Hand-over after the visit to the switchboard builder

They need a three-pole, open knife-type disconnector for low-voltage boards. It isolates a feeder after the breaker has cut the load, and the fitter must see that it is open. He works it with an insulated hook stick.

**Electrical**
- 1000 V AC, 50 Hz, 1000 A continuous, off-load switching only (AC-20), to IEC 60947-3.
- Terminals at most 105 °C in 40 °C air. Switch rooms can fall to -25 °C.
- 18 kA for one second, 40 kA peak.
- At least 8 mm clearance and 14 mm creepage, pole to pole and to earth.
- Open gap at least 30 mm.

**Operation**
- One stroke works all three poles.
- It must not fall shut, and must stay where it is left.
- At most 250 N on the stick. The hook fits an eye of 25 to 35 mm bore.

**Fit**
- Vertical back plate, M12 fixings on 185 mm (vertical) by 276 mm (across), tightened with a socket 25 mm in outside diameter.
- Busbars land 80 mm in front of the plate, on M16 studs 275 mm apart vertically. Poles are at 80 mm pitch.
- Earth lug for an M12 stud.
- The door closes 420 mm in front of the plate, also with the switch open.
- At most 12 kg, so that one fitter can hold it up to the plate.
- A side-lever version will follow on the same frame. Leave a way across it for a 15 mm shaft.

**Business**
- 3,000 a year, works cost at most €180.

The board is in a locked cubicle, so they ask for no enclosure and no lock on the switch. The choice of processes and suppliers is ours.

The designer's answer:

**What 1000 A and 250 N ask for**

For the 105 °C terminals I allow 3.5 A/mm² at the weakest section of the copper. For the mechanism, the worst case is 250 N on the stick with one pole stuck, so that one pole's parts take all of it. The insulation must stay stiff beside copper at 105 °C, which points to thermosets and laminates.

**Twin blades on plain posts**

Each pole needs a moving bridge between two terminals. One thick blade between spring jaws would take five current-carrying plates a pole: four jaws and the blade. Two blades that straddle two plain posts take four, and the springs sit on the knife, in reach. The blades carry current in the same direction, so a short circuit draws them together on the posts.

At the hinge, a braid would need 1000 / 3.5 = 286 mm² of flexible copper a pole. I let the blades slide on the hinge post instead. The price is two sliding faces a pole that need grease.

The hinges go at the bottom. Gravity then pulls the knives open, never shut.

**How thick the copper must be**

Strips are 50 x 8 mm. Two 6.6 mm screw holes leave 36.8 x 8 = 294 mm², counting the tenon soldered in between them, or 3.4 A/mm². At the stud's hole the busbar on top shares the current. A 6 mm bar would reach 4.5. A 12 mm bar would run cooler, but strips and posts already weigh about 4.5 kg, and half as much again would take the 10 kg switch past 12 kg.

Each blade is 45 x 4 mm. At a 7 mm pin hole the pair keeps 304 mm², or 3.3 A/mm². The posts are 54 x 8 mm, and their 40 x 8 mm tenons run at 3.1 A/mm².

At 18 kA the strip sees 61 A/mm² and warms by about 25 K in one second (61² x 2.3e-5 / 3.45e-3). From 105 °C that gives 130 °C, well below the melting point of tin-silver solder. So the posts can be staked and soldered into their strips.

**Contact pressure that the stick can overcome**

Two wire clips a pole press the blades on the contact post with an estimated 130 N each. With greased faces at a friction of 0.15, a pole resists with 2 x 260 x 0.15 = 78 N. Three poles at 96 mm from the pivot make 22.5 N m. The ring lies 203 mm out from the pivot, so a pull straight off the plate takes 111 N plus the hinge friction.

Entry is harder, because the blades must be spread. Off the post they close to 7.7 mm, on to shoulders of the arm pins. A 30 mm radius on the last 9 mm of the 8 mm post narrows its top to 5.2 mm and wedges them apart. I estimate 140 to 190 N at the ring, greased. With the eye at the blade tips, 109 mm from the pivot instead of 227 mm, 190 N would become 395 N.

**An arm that lifts the ring over the studs**

A straight extension of the blades would run 130 mm off the plate, into M16 studs that end at 134 mm. The drive arm therefore bends upward at 40° and carries the ring clear of them. The door caps the ring's radius at 420 - 130 - 21 = 269 mm; I use 227 mm.

The arm is 3 mm steel midway between the blades and drives them through two pins 16 mm apart. Its narrowest section is about 17 mm. If one arm takes 250 N at 147 mm, the bending stress there is 37 N m / 145 mm³ = 255 MPa. That rules out S235, so the arm is S355.

The same arm makes both stops. Its toe lands on the contact post when shut. At 70° its heel lands on the edge of the hinge post. The heel is mostly hidden between the blades and small: 250 N at the ring, shared by three poles, gives about 45 MPa on 22 mm² each. If one heel lands first it takes all 3 kN: roughly 3000 x 5.6 / 36 = 470 MPa of bending at its root, above the yield of S355.

A coil spring on each pivot bolt presses the blades on the hinge post with an estimated 230 N. The knives' weight moment is about 1.4 N m. At a friction of 0.1, six faces give 138 N, which holds them if it acts at a mean radius of just over 10 mm. The 12 mm washers may press closer in.

**One stroke, three live arms**

Three separate rings would need three strokes, so one crossbar joins the arms. It must insulate them from each other: 186 x 30 x 20 mm fabric-phenolic. The ring's foot stands on nuts 5.2 mm above it. The middle screw is live and lies under the foot, so it is sunk 15 mm. That leaves 14.6 mm of air.

**A frame that keeps earth away from the strips**

A one-piece base for three poles would need a mould with about four times the area of a single-pole one. At 3,000 a year and €180, I use one small glass-filled polyester base three times, stacked on four M6 tie rods between two bent steel brackets.

The rods are earthed and pass under the strips. Bosses on the bases and 20 mm spacers sleeve the upper pair. The shortest surface path, from strip edge to rod through a boss joint, is 3 + 5 + 6.6 = 14.6 mm. A 2 mm glass-epoxy sheet stands between each outer strip and its bracket. The air path round the sheet's end is about 11 mm.

Brackets have 16 mm holes for the future shaft, and the bases and sheets are arched over it. The feet have open 13 mm slots. With bolts on 276 mm, a socket 25 mm in outside diameter clears the rod ends, and the head of the earth bolt, by 0.5 mm.

**Processes at 3,000 a year**

- Strips, posts, blades and arms run at 9,000 to 18,000 a year and earn press tools. The copper is cropped from hard flat bar. Mortises are broached, lead-ins milled and the hinge posts' pivot holes reamed.
- Brackets, ring and ring foot are laser cut, which needs no dies. The brackets are then bent at a 3 mm radius.
- Bases and spacers are compression moulded with 1° draft. In the bases, side slides form the rod holes and nut slots.
- Arm pins are cold headed, with a knurl for the press fit.
- Crossbar and sheets are cut from laminate.
- Fixed copper is tinned and blades are left bare. I leave out silver plating to save cost.

Bolts, nuts, washers and rods are standard. The pivot bolt is an M6 x 55 whose plain shank carries both blades and the post, with an all-metal lock nut.

**Order of assembly**

1. Stake and solder the posts into the strips, held square in a jig.
2. Slide flange nuts into the bases, stand the tenons in their keyways, start the strip screws and fit the terminal bolts.
3. Press the pins into the arms, add the blades and spring in the clips.
4. Fit each knife on its hinge post. Shut it, then tighten the strip screws, so that the posts line up with the blades.
5. Stack poles, spacers, sheets and brackets on the rods. Backing nuts support the brackets at the lower rods, where no boss does.
6. Add crossbar, ring and earth bolt.

**Check against the brief**

- 1000 A, terminals at 105 °C: to be tested. Density is 3.4 A/mm² at most; I estimate 105 W of loss in all.
- 18 kA and 40 kA peak: to be tested. The copper's heating is calculated; the contacts' behaviour is not. The force that drives the knives open at 40 kA must first be worked out against the clips' grip.
- Clearance and creepage: met as drawn, about 11 mm and 14.6 mm at the tightest places. The creepage leaves only 0.6 mm for moulding tolerances, which have yet to be summed. Pivot bolts of neighbouring poles are 21 mm apart.
- Open gap of 30 mm: met, 40 mm. Seen to be open: met, the blades swing out 70° with no cover over them.
- 1000 V, AC-20 to IEC 60947-3: to be type-tested.
- One stroke for three poles: met. Cannot fall shut: met by the hinges' position. Stays where left: to be tested, once the friction's mean radius is known; under 10 mm, the pivot springs must be stronger.
- 250 N: to be tested. Run dry, entry can pass 250 N, so greasing is a service duty. The buyer has yet to be asked; if he refuses it, the sliding faces need a coating that runs dry. A gentler lead-in would not be enough, as above a friction of about 0.34 sliding alone takes more than 250 N.
- Eye: met, 30 mm.
- Studs 275 mm apart, 80 mm landing and pitch, M12 earth stud, 16 mm holes for the shaft: met.
- Fixings: on 185 x 276 mm, but not shown with tolerances. The socket has only 0.5 mm to spare, so the rods must be set central, and probably shortened, and the earth tab moved out.
- Door at 420 mm: met, 378 mm at the highest point of the swing.
- 12 kg: met, about 10 kg.
- -25 °C: to be tested with the chosen grease.
- €180: not costed. The repeated small base, laser-cut steel, sliding hinges and unsilvered copper serve it.

A weak spot stays open: the small heel at the open stop must be made deeper, or set farther from the pivot, before release. Pin play adds 2 to 3° there, past the highest point of the swing, so the door stays clear. The ring is insulated from the poles but not earthed, so it is worked with the insulated stick only.

design.py (build123d, millimetres) builds the pieces and their assembly, and ends with product, the parts list, where each made piece names the folder of its shop programs. Its other words: bodies: what moves as one, the first standing still; joins: how the copies of a body hold; joints: a tree, each at 0 in the pose drawn; holds_by: the pair that keeps a setting, or hand, or load; stops: copies that meet at the end of a range; order: each copy with the way it comes from, and how far; show: about six seconds of the product at work; stands: false if it is held, hung or bolted down; mounted: what a wall, door or bench holds; set: formed after fitting; yearly: how many are made in a year; spec: the ratings, loads, sizes and flows of such a product; tools: tool points with their payload.

FILE: design.py
"""Three-pole open knife disconnector, 1000 A, 1000 V, opened off load with a hook stick."""
from math import cos, radians, sin, sqrt, tan

from build123d import *


PITCH = 80  # pole to pole
POLES = (-PITCH, 0, PITCH)
SIDES = (-1, 1)
M6, M6_CLEAR = 6, 6.6
STEEL_T, BEND_R = 3, 3  # brackets and arms
BEND_OUT = STEEL_T + BEND_R

# Terminal strips and posts
LENGTH, STRIP_GAP = 330, 40
STRIP_W, BAR_T, STRIP_TOP = 50, 8, 80
STUD_X, STUD_HOLE = 137.5, 17  # stud M16, for a lug or bar with a 17 hole
POST_X, POST_W, HINGE_POST_H, CONTACT_POST_H = 50, 54, 72.5, 59
TENON_W, KEY_H, STAKE_W, STAKE_OUT = 40, 2.4, 4, 2  # a post's tenon runs through its strip and is staked at both corners
TENON_L = BAR_T + KEY_H
MORTISE = (TENON_W + 0.2, BAR_T + 0.1)  # room for the solder
LEAD_L, LEAD_R = 9, 30  # curved lead-in that spreads the blades, tangent to the contact faces
LAND = BAR_T - 2 * (LEAD_R - sqrt(LEAD_R ** 2 - LEAD_L ** 2))
RELIEF_DEPTH, RELIEF_YS = 6, (-26, -19.5, -10)  # room in the hinge post for the arm's heel, from the pivot
SCREW_SQUARE = 30  # four M6 screws round each post
PIVOT_H, PIVOT_HOLE = 50, 6.2

# Frame
ROD_X, UPPER_ROD_Z, LOWER_ROD_Z, ROD_L = 92.5, 59, 29, 250
BASE_L, BASE_H, BASE_TOP = 205, 26, STRIP_TOP - BAR_T
BASE_WALL, BASE_ROOF, POCKET_L, TOWER, DRAFT = 5, 6, 164, 20, 1
LEG_T, LEG_W, LEG_H = 12, 26, 26
KEYWAY_L, KEYWAY_W, KEYWAY_DEPTH = 50, BAR_T + 0.2, 3  # the tenons stand in these, which puts both posts in one plane
NUT_DEPTH, NUT_PLAY, TIP_ROOM = 8, 0.4, 7.5  # flange nuts slide in from the sides
BOSS_L, SPACER_W, SPACER_H, MOULD_R = 5, 18, 20, 2
SPACER_L = PITCH - STRIP_W - 2 * BOSS_L
SHAFT_Z, SHAFT_HOLE, ARCH_R = 43, 16, 12.5  # room for the shaft of the side-lever model
SHEET_L, SHEET_H, SHEET_T, SHEET_TOP, SHEET_R = 230, 30, 2, 79, 2
SHEET_ARCH_R = SHAFT_HOLE / 2 + 1
SHEET_Y = PITCH + STRIP_W / 2 + BOSS_L
BRACKET_Y = SHEET_Y + SHEET_T
BRACKET_L, BRACKET_H, BRACKET_ARCH, CORNER_R = 225, 70, 17, 5
FOOT_W, FOOT_L, SLOT_W, SLOT_AT = 40, 34, 13, 20  # open slots for M12 fixing bolts, on 185 x 276 where a socket clears the rods
EARTH_Z, EARTH_W, EARTH_L, EARTH_AT, EARTH_HOLE = 41, 30, 38, 24, 13  # stud M12

# Knife: x and y from the pivot, the contact lies toward -x
LEAN, OPEN = 2, 70
BLADE_L, BLADE_W, BLADE_T, BLADE_TAIL, BLADE_EDGE = 125, 45, 4, 16, 0.4
PINS = [(-61, 11), (-45, 11)]
PIN_HOLE, PIN_D, PIN_FLATS, PIN_TIP, PIN_POINT = 7, 6.85, 4.5, 1.2, 0.4  # the blades float on the pins
PIN_SEAT, PILOT_D, COLLAR_D = 9, 8.9, 11  # the arm sits between a pin's pilot and its collar
KNURL_D = 9.1  # a straight knurl with crests of 9.3, drawn plain
FLOAT = 0.3  # off the post the blades close by this much, on to pilot and collar
SHOULDER = (BAR_T - FLOAT) / 2
PACK = BAR_T / 2 + BLADE_T  # middle plane to a blade's outer face
ARM_Z = -STEEL_T / 2
CLIP_XS, CLIP_Y, CLIP_R, CLIP_WIRE, CLIP_ARC, CLIP_HOLE = (-104, -88), 31, 18, 4, 310, 5
CLIP_POINT, CLIP_SPREAD = 1, 2.3  # a clip's chamfered ends are sprung apart by CLIP_SPREAD, and press with 130 N
DIMPLE_Y, DIMPLE_D, DRILL_POINT = -2.4, 4, 118  # seats of the clips' ends; on both faces, so that one blade serves either side
DIMPLE_DEPTH = DIMPLE_D / 2 / tan(radians(DRILL_POINT / 2))
SPRING_D, SPRING_WIRE, SPRING_L = 10.5, 2, 17
ARM_LOW, ARM_TOP, ARM_STEP_X, STEP_LEAN, STEP_R, TAIL_TOP, TAIL_X = 23, 46, -73, 3, 4, 35.5, -36.5
STOP_X, STOP_Y, INSTEP_Y = -78, CONTACT_POST_H - PIVOT_H, 17.5  # shut stop: the arm's toe lands on top of the contact post
TOE_X, TOE_H, SOLE_L = -90, 4, 20
HEEL_YS, HEEL_LOW, HEEL_X, TAIL_LOW = (14, 24.5), -25, -44, -7  # open stop: its heel lands on the hinge post's edge
KNEE, SLANT, NECK_L, NECK_W = (-126, 34.5), 40, 43, 22
NECK_HOLE, NECK_HOLE_AT = 8, 16
TAB_SCREW, TAB_END = 11, 20  # from the pole's middle plane

# Crossbar and pull ring
CROSSBAR_L, CROSSBAR_W, CROSSBAR_T, CROSSBAR_EDGE = 186, 30, 20, 1
SINK_D, SINK_DEPTHS = 16, (7, 15, 7)  # the ring foot stands on nuts, 14.6 in air from the live middle screw
RING_OD, RING_BORE, RING_H, RING_T, RING_NECK, RING_BLEND = 42, 30, 29, 4, 22, 5
RING_FOOT_L, RING_SCREWS = 96, PITCH
RING_TENON, WELD_GAP = 12, 0.4

# Standard parts by thread
HEXAGON = {6: (10, 4, 5.2), 12: (18, 7.5, 10.8), 16: (24, 10, 14.8)}  # across flats, head, nut
WASHER = {6: (6.4, 12, 1.6), 12: (13, 24, 2.5), 16: (17, 30, 3)}  # ISO 7089
SPRING_WASHER = {6: (6.5, 11.8, 1.6), 12: (12.7, 21.1, 2.5), 16: (17, 27.4, 3.5)}  # DIN 127, pressed flat
FLANGE_D, FLANGE_T, FLANGE_NUT_H = 14.2, 2, 6  # ISO 4161 M6, its conical flange drawn as a disc
STUD_L, EARTH_BOLT_L, SHORT_SCREW_L, SCREW_L, LONG_SCREW_L, TIP_CHAMFER = 65, 40, 20, 25, 45, 0.6
PIVOT_L, PIVOT_SHANK, LOCK_NUT_H = 55, 37, 6  # post and blades run on the plain shank; its end keeps the spring from being screwed solid
NUT_SLOT_H = FLANGE_NUT_H + NUT_PLAY

ON_FLOOR = (Align.CENTER, Align.CENTER, Align.MIN)
HANGING = (Align.CENTER, Align.CENTER, Align.MAX)
UPWARD = (Align.CENTER, Align.MIN)


def rounded(corners):
    """A face from corners (x, y, radius)."""
    with BuildSketch(mode=Mode.PRIVATE) as outline:
        with BuildLine():
            Polyline([c[:2] for c in corners], close=True)
        make_face()
        for x, y, radius in corners:
            if radius:
                fillet(outline.vertices().sort_by_distance((x, y, 0))[0], radius)
    face = outline.face()
    return face if face.normal_at().Z > 0 else -face


# ---------------------------------------------------------------- frame
def bracket_web():
    end, leg = BRACKET_L / 2, BRACKET_L / 2 - FOOT_W
    half = [(leg, BRACKET_ARCH, CORNER_R), (leg, BEND_OUT, 0), (end, BEND_OUT, 0), (end, BRACKET_H, CORNER_R)]
    with BuildSketch(mode=Mode.PRIVATE) as web:
        add(rounded(half + [(-x, y, r) for x, y, r in reversed(half)]))
        with Locations([(s * ROD_X, z) for s in SIDES for z in (UPPER_ROD_Z, LOWER_ROD_Z)]):
            Circle(M6_CLEAR / 2, mode=Mode.SUBTRACT)
        with Locations((0, SHAFT_Z)):
            Circle(SHAFT_HOLE / 2, mode=Mode.SUBTRACT)
    return web.sketch


def flange(width, length):
    """The flat of a flange; y counts from the back of the web."""
    return rounded([(-width / 2, BEND_OUT, 0), (width / 2, BEND_OUT, 0),
                    (width / 2, length, CORNER_R), (-width / 2, length, CORNER_R)])


def bracket_foot():
    with BuildSketch(mode=Mode.PRIVATE) as foot:
        add(flange(FOOT_W, FOOT_L))
        with Locations((0, (SLOT_AT + FOOT_L) / 2)):
            SlotCenterToCenter(FOOT_L - SLOT_AT, SLOT_W, rotation=90, mode=Mode.SUBTRACT)
    return foot.sketch


def earth_tab():
    with BuildSketch(mode=Mode.PRIVATE) as tab:
        add(flange(EARTH_W, EARTH_L))
        with Locations((0, EARTH_AT)):
            Circle(EARTH_HOLE / 2, mode=Mode.SUBTRACT)
    return tab.sketch


def bent_up(flat, width):
    """A flange and its bend, for an edge along x that faces -y."""
    with BuildPart(mode=Mode.PRIVATE) as bent:
        with BuildSketch(Plane.YZ):
            with Locations((0, BEND_OUT)):
                Circle(BEND_OUT)
                Circle(BEND_R, mode=Mode.SUBTRACT)
            Rectangle(BEND_OUT, BEND_OUT, align=(Align.MAX, Align.MIN), mode=Mode.INTERSECT)
        extrude(amount=width / 2, both=True)
        with BuildSketch(Plane.XZ.offset(BEND_R)):
            add(flat)
        extrude(amount=STEEL_T)
    return bent.part


def make_rear_bracket():
    web, foot = bracket_web(), bent_up(bracket_foot(), FOOT_W)
    with BuildPart() as bracket:
        extrude(web, STEEL_T)
        with Locations([(s * ROD_X, BEND_OUT) for s in SIDES]):
            add(foot)
    return bracket.part


def make_front_bracket():
    plain, tab = make_rear_bracket(), bent_up(earth_tab(), EARTH_W)
    with BuildPart() as bracket:
        add(plain)
        with Locations(Location((BRACKET_L / 2, EARTH_Z), 90)):
            add(tab)
    return bracket.part


def make_side_sheet():
    with BuildPart() as sheet:
        with BuildSketch():
            with Locations((0, SHEET_TOP - SHEET_H / 2 - UPPER_ROD_Z)):
                RectangleRounded(SHEET_L, SHEET_H, SHEET_R)
            with GridLocations(2 * ROD_X, 0, 2, 1):
                Circle(M6_CLEAR / 2, mode=Mode.SUBTRACT)
            with Locations((0, SHAFT_Z - UPPER_ROD_Z)):
                Circle(SHEET_ARCH_R, mode=Mode.SUBTRACT)
        extrude(amount=SHEET_T)
    return sheet.part


SCREWS = [(s * POST_X + i * SCREW_SQUARE / 2, j * SCREW_SQUARE / 2) for s in SIDES for i in SIDES for j in SIDES]
ROD_HOLES = [(s * ROD_X, z - BASE_TOP) for s in SIDES for z in (UPPER_ROD_Z, LOWER_ROD_Z)]


def nut_slots():
    """T-slots from both sides of a base; each ends in a vee that centres its nut and keeps it from turning."""
    mouths = [Location((x, y), 0 if y > 0 else 180) for x, y in SCREWS]
    flats, rim, reach = HEXAGON[6][0] + NUT_PLAY, FLANGE_D + NUT_PLAY, (STRIP_W - SCREW_SQUARE) / 2
    with BuildPart(mode=Mode.PRIVATE) as slots:
        with BuildSketch(Plane.XY.offset(-NUT_DEPTH)):
            with Locations(mouths):
                RegularPolygon(flats / 2, 6, major_radius=False, rotation=30)
                Rectangle(flats, reach, align=UPWARD)
        extrude(amount=-NUT_SLOT_H)
        with BuildSketch(Plane.XY.offset(-NUT_DEPTH)):
            with Locations(mouths):
                Circle(rim / 2)
                Rectangle(rim, reach, align=UPWARD)
        extrude(amount=-FLANGE_T - NUT_PLAY)
    return slots.part


def core_pin(length):
    """The tapered pin that forms a clearance hole for M6, from z = 0 down."""
    return Cone(M6_CLEAR / 2, M6_CLEAR / 2 + length * tan(radians(DRAFT)), length, align=HANGING, mode=Mode.PRIVATE)


def keyways():
    with BuildPart(mode=Mode.PRIVATE) as seats:
        with BuildSketch():
            with GridLocations(2 * POST_X, 0, 2, 1):
                RectangleRounded(KEYWAY_L, KEYWAY_W, MOULD_R)
        extrude(amount=-KEYWAY_DEPTH)
    return seats.part


def make_pole_base():
    slots, seats, screw_hole = nut_slots(), keyways(), core_pin(NUT_DEPTH)
    with BuildPart() as base:
        with BuildSketch(Plane.XZ):
            Trapezoid(BASE_L, BASE_H, 90 - DRAFT, align=UPWARD, rotation=180)
            with Locations((0, SHAFT_Z - BASE_TOP)):
                Circle(ARCH_R, mode=Mode.SUBTRACT)
        extrude(amount=STRIP_W / 2, both=True)
        with BuildSketch(Plane.XY.offset(-BASE_H)) as pocket:  # cored from below, round the screw towers
            Rectangle(POCKET_L, STRIP_W - 2 * BASE_WALL)
            with Locations(SCREWS):
                Rectangle(TOWER, TOWER, mode=Mode.SUBTRACT)
            fillet(pocket.vertices(), MOULD_R)
        extrude(amount=BASE_H - BASE_ROOF, taper=DRAFT, mode=Mode.SUBTRACT)
        with BuildSketch(Plane.XY.offset(-BASE_H).reverse()):  # legs for the lower rods
            with GridLocations(2 * ROD_X, 0, 2, 1):
                RectangleRounded(LEG_T, LEG_W, MOULD_R)
        extrude(amount=LEG_H, taper=DRAFT)
        for s in SIDES:
            with BuildSketch(Plane((0, s * STRIP_W / 2, UPPER_ROD_Z - BASE_TOP), (1, 0, 0), (0, s, 0))):
                with GridLocations(2 * ROD_X, 0, 2, 1):
                    RectangleRounded(SPACER_W, SPACER_H, MOULD_R)
            extrude(amount=BOSS_L, taper=DRAFT)
        with BuildSketch(Plane.XZ):
            with Locations(ROD_HOLES):
                Circle(M6_CLEAR / 2)
        extrude(amount=PITCH / 2, both=True, mode=Mode.SUBTRACT)
        with Locations(SCREWS):
            add(screw_hole, mode=Mode.SUBTRACT)
        with BuildSketch(Plane.XY.offset(-BASE_H)):  # room for the screws' tips
            with Locations(SCREWS):
                Circle(TIP_ROOM / 2)
        extrude(amount=BASE_H - NUT_DEPTH - NUT_SLOT_H, taper=DRAFT, mode=Mode.SUBTRACT)
        add([slots, seats], mode=Mode.SUBTRACT)
    return base.part


def make_spacer():
    bore = core_pin(SPACER_L)
    with BuildPart() as spacer:
        with BuildSketch():
            RectangleRounded(SPACER_W, SPACER_H, MOULD_R)
        extrude(amount=SPACER_L, taper=DRAFT)
        add(bore, rotation=(180, 0, 0), mode=Mode.SUBTRACT)
    return spacer.part


# ---------------------------------------------------------------- fixed conductors
def make_terminal_strip():
    with BuildPart() as strip:
        with BuildSketch():
            with Locations((STRIP_GAP / 2, 0)):
                Rectangle((LENGTH - STRIP_GAP) / 2, STRIP_W, align=(Align.MIN, Align.CENTER))
            with Locations((POST_X, 0)):
                Rectangle(*MORTISE, mode=Mode.SUBTRACT)
            with Locations([at for at in SCREWS if at[0] > 0]):
                Circle(M6_CLEAR / 2, mode=Mode.SUBTRACT)
            with Locations((STUD_X, 0)):
                Circle(STUD_HOLE / 2, mode=Mode.SUBTRACT)
        extrude(amount=-BAR_T)
    return strip.part


def post(height, staked):
    with BuildPart(mode=Mode.PRIVATE) as plate:
        Box(POST_W, BAR_T, height, align=ON_FLOOR)
        Box(TENON_W, BAR_T, TENON_L, align=HANGING)
        if staked:
            with Locations([(s * (TENON_W - STAKE_W + STAKE_OUT) / 2, 0, -BAR_T) for s in SIDES]):
                Box(STAKE_W + STAKE_OUT, BAR_T, KEY_H, align=HANGING, mode=Mode.SUBTRACT)
                Box(STAKE_W + STAKE_OUT, BAR_T, KEY_H * STAKE_W / (STAKE_W + STAKE_OUT), align=HANGING)
    return plate.part


def relief_corners():
    """The notch in the hinge post's edge, as (x, z, radius)."""
    edge, (low, middle, high) = -POST_W / 2, (PIVOT_H + y for y in RELIEF_YS)
    return [(edge - BAR_T, low, 0), (edge + RELIEF_DEPTH, low, 3), (edge + RELIEF_DEPTH, middle, 3), (edge, high, 0), (edge - BAR_T, high, 0)]


def make_hinge_post(staked=True):
    plate, relief = post(HINGE_POST_H, staked), rounded(relief_corners())
    with BuildPart() as hinge:
        add(plate)
        with BuildSketch(Plane.XZ):
            add(relief)
        extrude(amount=BAR_T / 2, both=True, mode=Mode.SUBTRACT)
        with Locations(Plane.XZ.shift_origin((0, 0, PIVOT_H))):
            Hole(PIVOT_HOLE / 2)
    return hinge.part


def make_contact_post(staked=True):
    plate, crest = post(CONTACT_POST_H, staked), CONTACT_POST_H - LEAD_L
    with BuildPart() as contact:
        add(plate)
        with BuildSketch(Plane.YZ):
            with Locations((0, crest)):
                Rectangle(BAR_T, LEAD_L, align=UPWARD)
            with Locations((LEAD_R - BAR_T / 2, crest)):
                Circle(LEAD_R, mode=Mode.SUBTRACT)
            mirror(about=Plane.YZ)
        extrude(amount=POST_W / 2, both=True, mode=Mode.SUBTRACT)
    return contact.part


# ---------------------------------------------------------------- knives
def make_blade():
    with BuildPart() as blade:
        with BuildSketch():
            with Locations((BLADE_TAIL, 0)):
                Rectangle(BLADE_L, BLADE_W, align=(Align.MAX, Align.CENTER))
            Circle(PIVOT_HOLE / 2, mode=Mode.SUBTRACT)
            with Locations(PINS):
                Circle(PIN_HOLE / 2, mode=Mode.SUBTRACT)
        extrude(amount=BLADE_T / 2, both=True)
        fillet(blade.edges().filter_by(Axis.X), BLADE_EDGE)
        with Locations([Plane((x, DIMPLE_Y, s * BLADE_T / 2), z_dir=(0, 0, -s)) for x in CLIP_XS for s in SIDES]):
            Cone(DIMPLE_D / 2, 0, DIMPLE_DEPTH, align=ON_FLOOR, mode=Mode.SUBTRACT)
    return blade.part


def on_neck(along, across=0):
    """A point on the arm's slanted neck, from the knee."""
    a = radians(SLANT)
    return KNEE[0] - along * cos(a) + across * sin(a), KNEE[1] + along * sin(a) + across * cos(a)


def on_heel(y):
    """The point of the arm that meets the hinge post's edge, y above the pivot, when the knife is open."""
    a = radians(OPEN)
    return -POST_W / 2 * cos(a) - y * sin(a), -POST_W / 2 * sin(a) + y * cos(a)


def arm_corners(neck_end, end_r=0):
    def neck_edge(across, y):
        x0, y0 = on_neck(0, across)
        return x0 + (y0 - y) / tan(radians(SLANT)), y

    w, (tip, root) = NECK_W / 2, map(on_heel, HEEL_YS)
    toe = [(STOP_X, ARM_LOW, 3), (STOP_X, INSTEP_Y, 3), (TOE_X, STOP_Y + TOE_H, 1.5), (TOE_X, STOP_Y, 1.5), (TOE_X + SOLE_L, STOP_Y, 3)]
    heel = [(HEEL_X, HEEL_LOW, 5), (tip[0], HEEL_LOW, 1.5), (*tip, 1.5), (*root, 3), (TAIL_X, TAIL_LOW, 5)]
    return [(*on_neck(neck_end, w), end_r), (*on_neck(neck_end, -w), end_r), (*neck_edge(-w, ARM_LOW), 3), *toe, *heel,
            (TAIL_X, TAIL_TOP, 5), (ARM_STEP_X + STEP_LEAN, TAIL_TOP, STEP_R), (ARM_STEP_X, ARM_TOP, STEP_R), (*neck_edge(w, ARM_TOP), 3)]


NECK = (-cos(radians(SLANT)), sin(radians(SLANT)), 0)
TAB_L = TAB_END + ARM_Z + STEEL_T
TAB_HOLE = (*on_neck(NECK_L), -TAB_SCREW - ARM_Z)


def make_drive_arm():
    outline = rounded(arm_corners(NECK_L - BEND_OUT))
    tab = bent_up(flange(NECK_W, TAB_L), NECK_W)
    with BuildPart() as arm:
        extrude(outline, STEEL_T)
        with Locations(PINS):
            Hole(PIN_SEAT / 2)
        with Locations([(x, CLIP_Y) for x in CLIP_XS]):
            Hole(CLIP_HOLE / 2)
        with Locations(on_neck(NECK_L - NECK_HOLE_AT)):
            Hole(NECK_HOLE / 2)
        with Locations(Pos(*on_neck(NECK_L - BEND_OUT), STEEL_T) * Rot(0, 0, -90 - SLANT) * Rot(0, 180, 0)):
            add(tab)
        with Locations(Plane(TAB_HOLE, z_dir=NECK)):
            Hole(M6_CLEAR / 2, STEEL_T)
    return arm.part


def make_arm_pin():
    with BuildPart() as pin:
        Cylinder(PIN_D / 2, 2 * PACK)
        chamfer(pin.edges().filter_by(GeomType.CIRCLE), PIN_POINT)
        with Locations([(0, s * (PIN_FLATS + PIN_D) / 2, PACK) for s in SIDES]):
            Box(PIN_D, PIN_D, PIN_TIP, align=HANGING, mode=Mode.SUBTRACT)
        Cylinder(PILOT_D / 2, 2 * SHOULDER)
        Cylinder(KNURL_D / 2, STEEL_T)
        with Locations((0, 0, ARM_Z)):
            Cylinder(COLLAR_D / 2, SHOULDER + ARM_Z, align=HANGING)
    return pin.part


def make_spring_clip():
    """As it sits, spread over both blades; its mouth faces -y."""
    with BuildPart() as clip:
        with BuildSketch(Plane.XZ.rotated((0, 0, 90 - CLIP_ARC / 2))):
            with Locations((CLIP_R, 0)):
                Circle(CLIP_WIRE / 2)
        revolve(axis=Axis.Z, revolution_arc=CLIP_ARC)
        chamfer(clip.faces().filter_by(GeomType.PLANE).edges(), CLIP_POINT)
    return clip.part


def tube(bore, outside, length):
    with BuildPart() as ring:
        Cylinder(outside / 2, length, align=ON_FLOOR)
        Hole(bore / 2)
    return ring.part


def make_pivot_spring():
    return tube(SPRING_D - 2 * SPRING_WIRE, SPRING_D, SPRING_L)


# ---------------------------------------------------------------- crossbar and ring
def make_crossbar():
    with BuildPart() as bar:
        Box(CROSSBAR_L, CROSSBAR_W, CROSSBAR_T, align=ON_FLOOR)
        chamfer(bar.edges().filter_by(Axis.Z, reverse=True), CROSSBAR_EDGE)
        for x, depth in zip(POLES, SINK_DEPTHS):
            with Locations((x, 0, CROSSBAR_T)):
                CounterBoreHole(M6_CLEAR / 2, SINK_D / 2, depth)
        with GridLocations(RING_SCREWS, 0, 2, 1):
            Hole(M6 / 2)  # tapped M6
    return bar.part


def make_pull_ring():
    with BuildPart() as ring:
        with BuildSketch() as eye:
            Rectangle(RING_NECK, RING_H, align=UPWARD)
            with Locations((0, RING_H)):
                Circle(RING_OD / 2)
            fillet(eye.vertices().group_by(Axis.Y)[1], RING_BLEND)
            Rectangle(RING_TENON, RING_T / 2, align=(Align.CENTER, Align.MAX))  # leaves room for the weld
            with Locations((0, RING_H)):
                Circle(RING_BORE / 2, mode=Mode.SUBTRACT)
        extrude(amount=RING_T / 2, both=True)
    return ring.part


def make_ring_foot():
    with BuildPart() as foot:
        with BuildSketch():
            RectangleRounded(RING_FOOT_L, RING_NECK, 2)
            Rectangle(RING_T + WELD_GAP, RING_TENON + WELD_GAP, mode=Mode.SUBTRACT)
            with GridLocations(RING_SCREWS, 0, 2, 1):
                Circle(M6_CLEAR / 2, mode=Mode.SUBTRACT)
        extrude(amount=RING_T)
    return foot.part


# ---------------------------------------------------------------- standard parts
def hexagon(flats, height):
    with BuildPart(mode=Mode.PRIVATE) as head:
        Cylinder(0.58 * flats, height, align=ON_FLOOR)
        chamfer(head.edges().filter_by(GeomType.CIRCLE), 0.07 * flats)
        with BuildSketch():
            RegularPolygon(flats / 2, 6, major_radius=False)
        extrude(amount=height, mode=Mode.INTERSECT)
    return head.part


def make_bolt(d, length):
    head = hexagon(*HEXAGON[d][:2])
    with BuildPart() as bolt:
        Cylinder(d / 2, length, align=HANGING)
        chamfer(bolt.edges().sort_by(Axis.Z)[0], TIP_CHAMFER)
        add(head)
    return bolt.part


def make_nut(d, collar=0):
    flats, _, height = HEXAGON[d]
    body = hexagon(flats, height)
    with BuildPart() as nut:
        add(body)
        if collar:
            with Locations((0, 0, height)):
                Cone(0.47 * flats, 0.4 * flats, collar, align=ON_FLOOR)
        Hole(d / 2)
    return nut.part


def make_flange_nut():
    body = hexagon(HEXAGON[6][0], FLANGE_NUT_H)
    with BuildPart() as nut:
        add(body)
        Cylinder(FLANGE_D / 2, FLANGE_T, align=ON_FLOOR)
        Hole(M6 / 2)
    return nut.part


def make_spring_washer(d):
    bore, outside, t = SPRING_WASHER[d]
    with BuildPart() as washer:
        Cylinder(outside / 2, t, align=ON_FLOOR)
        Hole(bore / 2)
        Box(0.8, outside, t, align=(Align.CENTER, Align.MIN, Align.MIN), mode=Mode.SUBTRACT)
    return washer.part


def make_tie_rod():
    with BuildPart() as rod:
        Cylinder(M6 / 2, ROD_L, align=HANGING)
        chamfer(rod.edges().filter_by(GeomType.CIRCLE), TIP_CHAMFER)
    return rod.part


# ---------------------------------------------------------------- places
def up(z):
    return Pos(0, 0, z)


FLIP = Rot(180, 0, 0)
PIVOT_Z = STRIP_TOP + PIVOT_H
W6, W12, W16 = (WASHER[d][2] for d in (6, 12, 16))
S6, S12, S16 = (SPRING_WASHER[d][2] for d in (6, 12, 16))
OUTWARD = [Rot(90, 0, 0), Rot(0, 0, 180) * Rot(90, 0, 0)]  # front and rear: y up, z out of the frame
KNIVES = [Pos(POST_X, y, PIVOT_Z) * Rot(0, LEAN, 0) * OUTWARD[0] for y in POLES]
CROSSBAR = KNIVES[1] * Plane((*on_neck(NECK_L), -TAB_SCREW), (0, 0, -1), NECK).location
STUDS = [Pos(s * STUD_X, y, STRIP_TOP) for y in POLES for s in SIDES]
STRIP_SCREWS = [Pos(x, y + dy, STRIP_TOP) for y in POLES for x, dy in SCREWS]
BAR_SCREWS = [CROSSBAR * Pos(x, 0, CROSSBAR_T - depth) for x, depth in zip(POLES, SINK_DEPTHS)]
RING_FOOT = CROSSBAR * up(CROSSBAR_T + HEXAGON[6][2])
FOOT_SCREWS = [RING_FOOT * Pos(s * RING_SCREWS / 2, 0, RING_T) for s in SIDES]
ROD_ENDS = [o * Pos(s * ROD_X, z, BRACKET_Y + STEEL_T) for o in OUTWARD for z in (UPPER_ROD_Z, LOWER_ROD_Z) for s in SIDES]
EARTH = Pos(BRACKET_L / 2 + BEND_OUT, -BRACKET_Y - EARTH_AT, EARTH_Z) * Rot(0, 90, 0)

if __name__ == "__main__":
    base, spacer, sheet, rod = make_pole_base(), make_spacer(), make_side_sheet(), make_tie_rod()
    strip, hinge_post, contact_post = make_terminal_strip(), make_hinge_post(), make_contact_post()
    blade, arm, pin, clip, spring = make_blade(), make_drive_arm(), make_arm_pin(), make_spring_clip(), make_pivot_spring()
    stud, screw, long_screw = make_bolt(16, STUD_L), make_bolt(6, SCREW_L), make_bolt(6, LONG_SCREW_L)
    pivot_bolt, lock_nut, flange_nut = make_bolt(6, PIVOT_L), make_nut(6, collar=LOCK_NUT_H - HEXAGON[6][2]), make_flange_nut()
    nut = {d: make_nut(d) for d in HEXAGON}
    washer = {d: tube(*WASHER[d]) for d in WASHER}
    split_washer = {d: make_spring_washer(d) for d in SPRING_WASHER}
    assembly = Compound(children=[
        OUTWARD[0] * up(BRACKET_Y) * make_front_bracket(),  # Front bracket-1
        OUTWARD[1] * up(BRACKET_Y) * make_rear_bracket(),  # Rear bracket-1
        *[o * Pos(0, UPPER_ROD_Z, SHEET_Y) * sheet for o in OUTWARD],  # Side sheet
        *[Pos(0, y, BASE_TOP) * base for y in POLES],  # Pole base
        *[o * Pos(s * ROD_X, UPPER_ROD_Z, (PITCH - SPACER_L) / 2) * spacer for o in OUTWARD for s in SIDES],  # Spacer
        *[at * up(ROD_L / 2 - BRACKET_Y - STEEL_T) * rod for at in ROD_ENDS[:4]],  # Tie rod
        *[at * washer[6] for at in ROD_ENDS],  # Rod washer
        *[at * up(W6) * split_washer[6] for at in ROD_ENDS],  # Rod spring washer
        *[at * up(W6 + S6) * nut[6] for at in ROD_ENDS],  # Rod nut
        *[at * up(-STEEL_T) * FLIP * nut[6] for at in ROD_ENDS[2:4] + ROD_ENDS[6:]],  # Backing nut
        *[Pos(0, y, STRIP_TOP) * Rot(0, 0, turn) * strip for y in POLES for turn in (180, 0)],  # Terminal strip
        *[Pos(-POST_X, y, STRIP_TOP) * contact_post for y in POLES],  # Contact post
        *[Pos(POST_X, y, STRIP_TOP) * hinge_post for y in POLES],  # Hinge post
        *[at * split_washer[6] for at in STRIP_SCREWS],  # Strip spring washer
        *[at * up(S6) * screw for at in STRIP_SCREWS],  # Strip screw
        *[at * up(-BAR_T - NUT_DEPTH) * Rot(180, 0, 30) * flange_nut for at in STRIP_SCREWS],  # Strip nut
        *[at * up(-BAR_T - W16) * FLIP * stud for at in STUDS],  # Terminal bolt
        *[at * up(-BAR_T - W16) * washer[16] for at in STUDS],  # Head washer
        *[at * washer[16] for at in STUDS],  # Terminal washer
        *[at * up(W16) * split_washer[16] for at in STUDS],  # Terminal spring washer
        *[at * up(W16 + S16) * nut[16] for at in STUDS],  # Terminal nut
        *[k * up(-s * (PACK - BLADE_T / 2)) * blade for k in KNIVES for s in SIDES],  # Blade
        *[k * up(ARM_Z) * arm for k in KNIVES],  # Drive arm
        *[k * Pos(*at) * pin for k in KNIVES for at in PINS],  # Arm pin
        *[k * Pos(x, CLIP_Y - CLIP_R) * Rot(0, 90, 0) * clip for k in KNIVES for x in CLIP_XS],  # Spring clip
        *[k * at * washer[6] for k in KNIVES for at in (up(PACK), FLIP * up(PACK), up(PACK + W6 + SPRING_L))],  # Pivot washer
        *[k * up(PACK + W6) * spring for k in KNIVES],  # Pivot spring
        *[k * up(PACK + 2 * W6 + SPRING_L) * pivot_bolt for k in KNIVES],  # Pivot bolt
        *[k * FLIP * up(PACK + W6) * lock_nut for k in KNIVES],  # Pivot lock nut
        CROSSBAR * make_crossbar(),  # Crossbar-1
        *[at * split_washer[6] for at in BAR_SCREWS + FOOT_SCREWS],  # Crossbar spring washer
        *[at * up(S6) * screw for at in BAR_SCREWS[::2]],  # Crossbar screw
        BAR_SCREWS[1] * up(S6) * make_bolt(6, SHORT_SCREW_L),  # Middle screw-1
        *[CROSSBAR * Pos(x, 0, -STEEL_T) * FLIP * nut[6] for x in POLES],  # Crossbar nut
        *[RING_FOOT * Pos(s * RING_SCREWS / 2, 0) * FLIP * nut[6] for s in SIDES],  # Stand-off nut
        RING_FOOT * make_ring_foot(),  # Ring foot-1
        RING_FOOT * up(RING_T) * Plane.YZ.location * make_pull_ring(),  # Pull ring-1
        *[at * up(S6) * long_screw for at in FOOT_SCREWS],  # Ring screw
        EARTH * up(-STEEL_T - W12) * FLIP * make_bolt(12, EARTH_BOLT_L),  # Earth bolt-1
        *[EARTH * up(z) * washer[12] for z in (-STEEL_T - W12, 0)],  # Earth washer
        EARTH * up(W12) * split_washer[12],  # Earth spring washer-1
        EARTH * up(W12 + S12) * nut[12],  # Earth nut-1
    ])


# ---------------------------------------------------------------- product
def copies(name, count, group=0):
    """The names of the group-th run of so many copies."""
    return [f"{name}-{group * count + i + 1}" for i in range(count)]


def put(names, way, travel):
    return {"put": names, "from": list(way), "travel": travel}


TOP, BELOW, FRONT, REAR, LEFT, RIGHT = (0, 0, 1), (0, 0, -1), (0, -1, 0), (0, 1, 0), (-1, 0, 0), (1, 0, 0)
OFF_BAR = (-cos(radians(SLANT + LEAN)), 0, sin(radians(SLANT + LEAN)))


def pole_steps(p):
    n = p + 1
    nuts, strips, blades, washers = copies("Strip nut", 8, p), copies("Terminal strip", 2, p), copies("Blade", 2, p), copies("Pivot washer", 3, p)
    return {"group": f"pole {n}", "steps": [
        {"put": [f"Pole base-{n}"]}, put(nuts[0::2], FRONT, 20), put(nuts[1::2], REAR, 20),
        {"group": f"contact {n}", "steps": [{"put": strips[:1]}, put([f"Contact post-{n}"], TOP, 10)]},
        {"group": f"hinge {n}", "steps": [{"put": strips[1:]}, put([f"Hinge post-{n}"], TOP, 10)]},
        put([f"@contact {n}"], TOP, 10), put([f"@hinge {n}"], TOP, 10),
        # The strip screws are tightened last, with the knife shut
        put(copies("Strip spring washer", 8, p), TOP, 80), put(copies("Strip screw", 8, p), TOP, 100),
        put(copies("Head washer", 2, p), BELOW, 10), put(copies("Terminal bolt", 2, p), BELOW, 70),
        *[put(copies(f"Terminal {part}", 2, p), TOP, 60) for part in ("washer", "spring washer", "nut")],
        {"group": f"knife {n}", "steps": [
            {"put": [f"Drive arm-{n}"]}, put(copies("Arm pin", 2, p), REAR, 15),
            put(blades[:1], FRONT, 10), put(blades[1:], REAR, 10),
            # Each clip is threaded through the arm, then spread with pliers and swung down into the blades' dimples
            *[{"put": [clip], "along": f"Drive arm-{n}"} for clip in copies("Spring clip", 2, p)]]},
        {"put": [f"@knife {n}"], "path": [[-RELIEF_DEPTH, 0, 9], [0, 0, 60]]},
        put(washers[:1], FRONT, 25), put([f"Pivot spring-{n}"], FRONT, 25), put(washers[2:], FRONT, 25), put([f"Pivot bolt-{n}"], FRONT, 60),
        put(washers[1:2], REAR, 25), put([f"Pivot lock nut-{n}"], REAR, 25)]}


def side_steps(side, way, bracket):
    return [put(copies("Spacer", 2, side), way, 100), put([f"@pole {1 + 2 * side}"], way, 90),
            put(copies("Backing nut", 2, side), way, 25), put([f"Side sheet-{side + 1}"], way, 25), put([bracket], way, 25),
            *[put(copies(f"Rod {part}", 4, side), way, 15) for part in ("washer", "spring washer", "nut")]]


def made(folder, material, finish):
    return {"folder": folder, "material": material, "finish": finish}


def split_ring(d):
    return {"bought": f"DIN 127 spring washer M{d}", "material": "spring steel", "finish": "zinc steel"}


def threaded(part, male, start, end):
    return {"bought": part, "material": "steel", "finish": "zinc steel",
            "threads": [{"male": male, "d": M6, "pitch": 1, "from": [0, 0, start], "to": [0, 0, end]}]}


product = {
    "name": "Three-pole low-voltage knife disconnector, 1000 A",
    "yearly": 3000,
    "pieces": {
        "Front bracket": made("front_bracket", "steel DC01", "zinc steel"),
        "Rear bracket": made("rear_bracket", "steel DC01", "zinc steel"),
        "Side sheet": made("side_sheet", "G10 laminate", "#dfe65e plastic"),
        "Pole base": made("pole_base", "BMC", "#ecedf6 plastic"),
        "Spacer": made("spacer", "BMC", "#e0dfcc plastic"),
        "Terminal strip": made("terminal_strip", "copper ETP", "tin"),
        "Contact post": {**made("contact_post", "copper ETP", "tin"), "set": True},
        "Hinge post": {**made("hinge_post", "copper ETP", "tin"), "set": True},
        "Blade": made("blade", "copper ETP", "copper"),
        "Drive arm": made("drive_arm", "structural steel S355", "zinc steel"),  # the cold-forming grade S355MC
        "Arm pin": made("arm_pin", "cold-heading steel C10C", "zinc steel"),
        "Spring clip": made("spring_clip", "spring steel", "zinc steel"),
        "Pivot spring": made("pivot_spring", "spring steel", "zinc steel"),
        "Crossbar": made("crossbar", "phenolic laminate", "#7d564b plastic"),
        "Pull ring": made("pull_ring", "mild steel S235", "zinc steel"),
        "Ring foot": made("ring_foot", "mild steel S235", "zinc steel"),
        **{f"{place} spring washer": split_ring(d) for place, d in
           (("Rod", 6), ("Strip", 6), ("Crossbar", 6), ("Earth", 12), ("Terminal", 16))},
        "Strip nut": threaded("ISO 4161 flange nut M6", False, 0, FLANGE_NUT_H),
        "Pivot bolt": threaded(f"ISO 4014 hexagon bolt M6x{PIVOT_L}", True, -PIVOT_SHANK, -PIVOT_L),
        "Pivot lock nut": threaded("ISO 7042 all-metal lock nut M6", False, 0, LOCK_NUT_H),
        **{name: {"bought": part, "finish": "zinc steel"} for name, part in {
            "Tie rod": f"ROD M6x{ROD_L}", "Rod washer": "ISO7089 M6", "Rod nut": "ISO4032 M6", "Backing nut": "ISO4032 M6",
            "Terminal bolt": f"ISO4017 M16x{STUD_L}", "Head washer": "ISO7089 M16", "Terminal washer": "ISO7089 M16",
            "Terminal nut": "ISO4032 M16", "Pivot washer": "ISO7089 M6", "Stand-off nut": "ISO4032 M6",
            "Strip screw": f"ISO4017 M6x{SCREW_L}", "Crossbar screw": f"ISO4017 M6x{SCREW_L}", "Ring screw": f"ISO4017 M6x{LONG_SCREW_L}",
            "Middle screw": f"ISO4017 M6x{SHORT_SCREW_L}", "Crossbar nut": "ISO4032 M6",
            "Earth bolt": f"ISO4017 M12x{EARTH_BOLT_L}", "Earth washer": "ISO7089 M12", "Earth nut": "ISO4032 M12"}.items()},
    },
    "bodies": {
        "frame": ["Front bracket-1"],
        # Each blade floats on its pins and pivot bolt, so that the springs can press it on the posts; here all move as one
        "knives": [copy for name, count in {
            "Blade": 6, "Drive arm": 3, "Arm pin": 6, "Spring clip": 6, "Pivot washer": 9, "Pivot spring": 3, "Pivot bolt": 3,
            "Pivot lock nut": 3, "Crossbar": 1, "Crossbar spring washer": 5, "Crossbar screw": 2, "Middle screw": 1,
            "Crossbar nut": 3, "Stand-off nut": 2, "Ring foot": 1, "Pull ring": 1, "Ring screw": 2}.items() for copy in copies(name, count)],
    },
    "joins": [
        # A post is staked in a jig that holds it square, then sweated in with tin-silver at 250 C, which leaves the copper hard
        *[[f"{kind} post-{p + 1}", strip, how] for p in range(3) for how in ("stake", "solder")
          for kind, strip in zip(("Contact", "Hinge"), copies("Terminal strip", 2, p))],
        *[[pin, f"Drive arm-{p + 1}", "press"] for p in range(3) for pin in copies("Arm pin", 2, p)],  # knurled, up to the collar
        # A clip passes through the arm; its ends sit in the dimples and clamp both blades on the contact post
        *[[clip, f"Drive arm-{p + 1}", "linked"] for p in range(3) for clip in copies("Spring clip", 2, p)],
        ["Pull ring-1", "Ring foot-1", "weld"],  # plug weld from below
    ],
    # The greased faces of all three hinges hold the knives by the pivot springs, and the clips hold them shut; one pair is named
    "joints": [{"name": "open", "type": "hinge", "on": "frame", "moves": "knives", "at": [POST_X, 0, PIVOT_Z], "axis": [0, 1, 0],
                "range": [-LEAN, OPEN - LEAN], "holds_by": ["Blade-3", "Hinge post-2"]}],
    # All three arms land alike, with the toe when shut and the heel when open; the middle pole is named
    "stops": [{"joint": "open", "at": -LEAN, "between": ["Drive arm-2", "Contact post-2"]},
              {"joint": "open", "at": OPEN - LEAN, "between": ["Drive arm-2", "Hinge post-2"]}],
    "order": [
        *[pole_steps(p) for p in range(3)],
        {"put": ["@pole 2"]}, put(copies("Tie rod", 4), FRONT, 170),
        *side_steps(0, FRONT, "Front bracket-1"), *side_steps(1, REAR, "Rear bracket-1"),
        put(["Crossbar-1"], OFF_BAR, 30), put(copies("Crossbar spring washer", 3), OFF_BAR, 20),
        put([*copies("Crossbar screw", 2), "Middle screw-1"], OFF_BAR, 40), put(copies("Crossbar nut", 3), [-c for c in OFF_BAR], 12),
        {"group": "ring", "steps": [{"put": ["Ring foot-1"]}, put(["Pull ring-1"], OFF_BAR, 10)]},
        put(copies("Stand-off nut", 2), OFF_BAR, 10), put(["@ring"], OFF_BAR, 20),
        put(["Crossbar spring washer-4", "Crossbar spring washer-5"], OFF_BAR, 15), put(copies("Ring screw", 2), OFF_BAR, 50),
        put(["Earth washer-1"], LEFT, 8), put(["Earth bolt-1"], LEFT, 45),
        *[put([copy], RIGHT, 40) for copy in ("Earth washer-2", "Earth spring washer-1", "Earth nut-1")],
    ],
    "show": [{"move": {"open": -LEAN}, "seconds": 0.5}, {"move": {"open": OPEN - LEAN}, "seconds": 2.5},
             {"move": {"open": -LEAN}, "seconds": 2.5}, {"move": {"open": 0}, "seconds": 0.5}],
    "stands": False,
    "mounted": ["Front bracket-1", "Rear bracket-1"],
    "spec": {
        "volts": 1000, "amps": 1000, "hz": 50, "ka": 18, "bil_kv": 8, "watts_lost": 105, "cooling": "AN", "ip": 0,
        "size": [LENGTH, None, None], "grams": 10000, "celsius": [-25, 105],  # a cold switch room, to the terminals at rated current
        "mates": [*[[bolt, "stud M16"] for bolt in copies("Terminal bolt", 6)], ["Earth bolt-1", "stud M12"],
                  ["Front bracket-1", f"holes {2 * ROD_X:g}"], ["Rear bracket-1", f"holes {2 * ROD_X:g}"]],  # open slots
        "swap": {"pull": [0, 0, 1], "grip": "Front bracket-1", "release": "bolts", "live": False, "tools": True},
        "loads": [{"joint": "open", "newtons": 250}],
    },
}
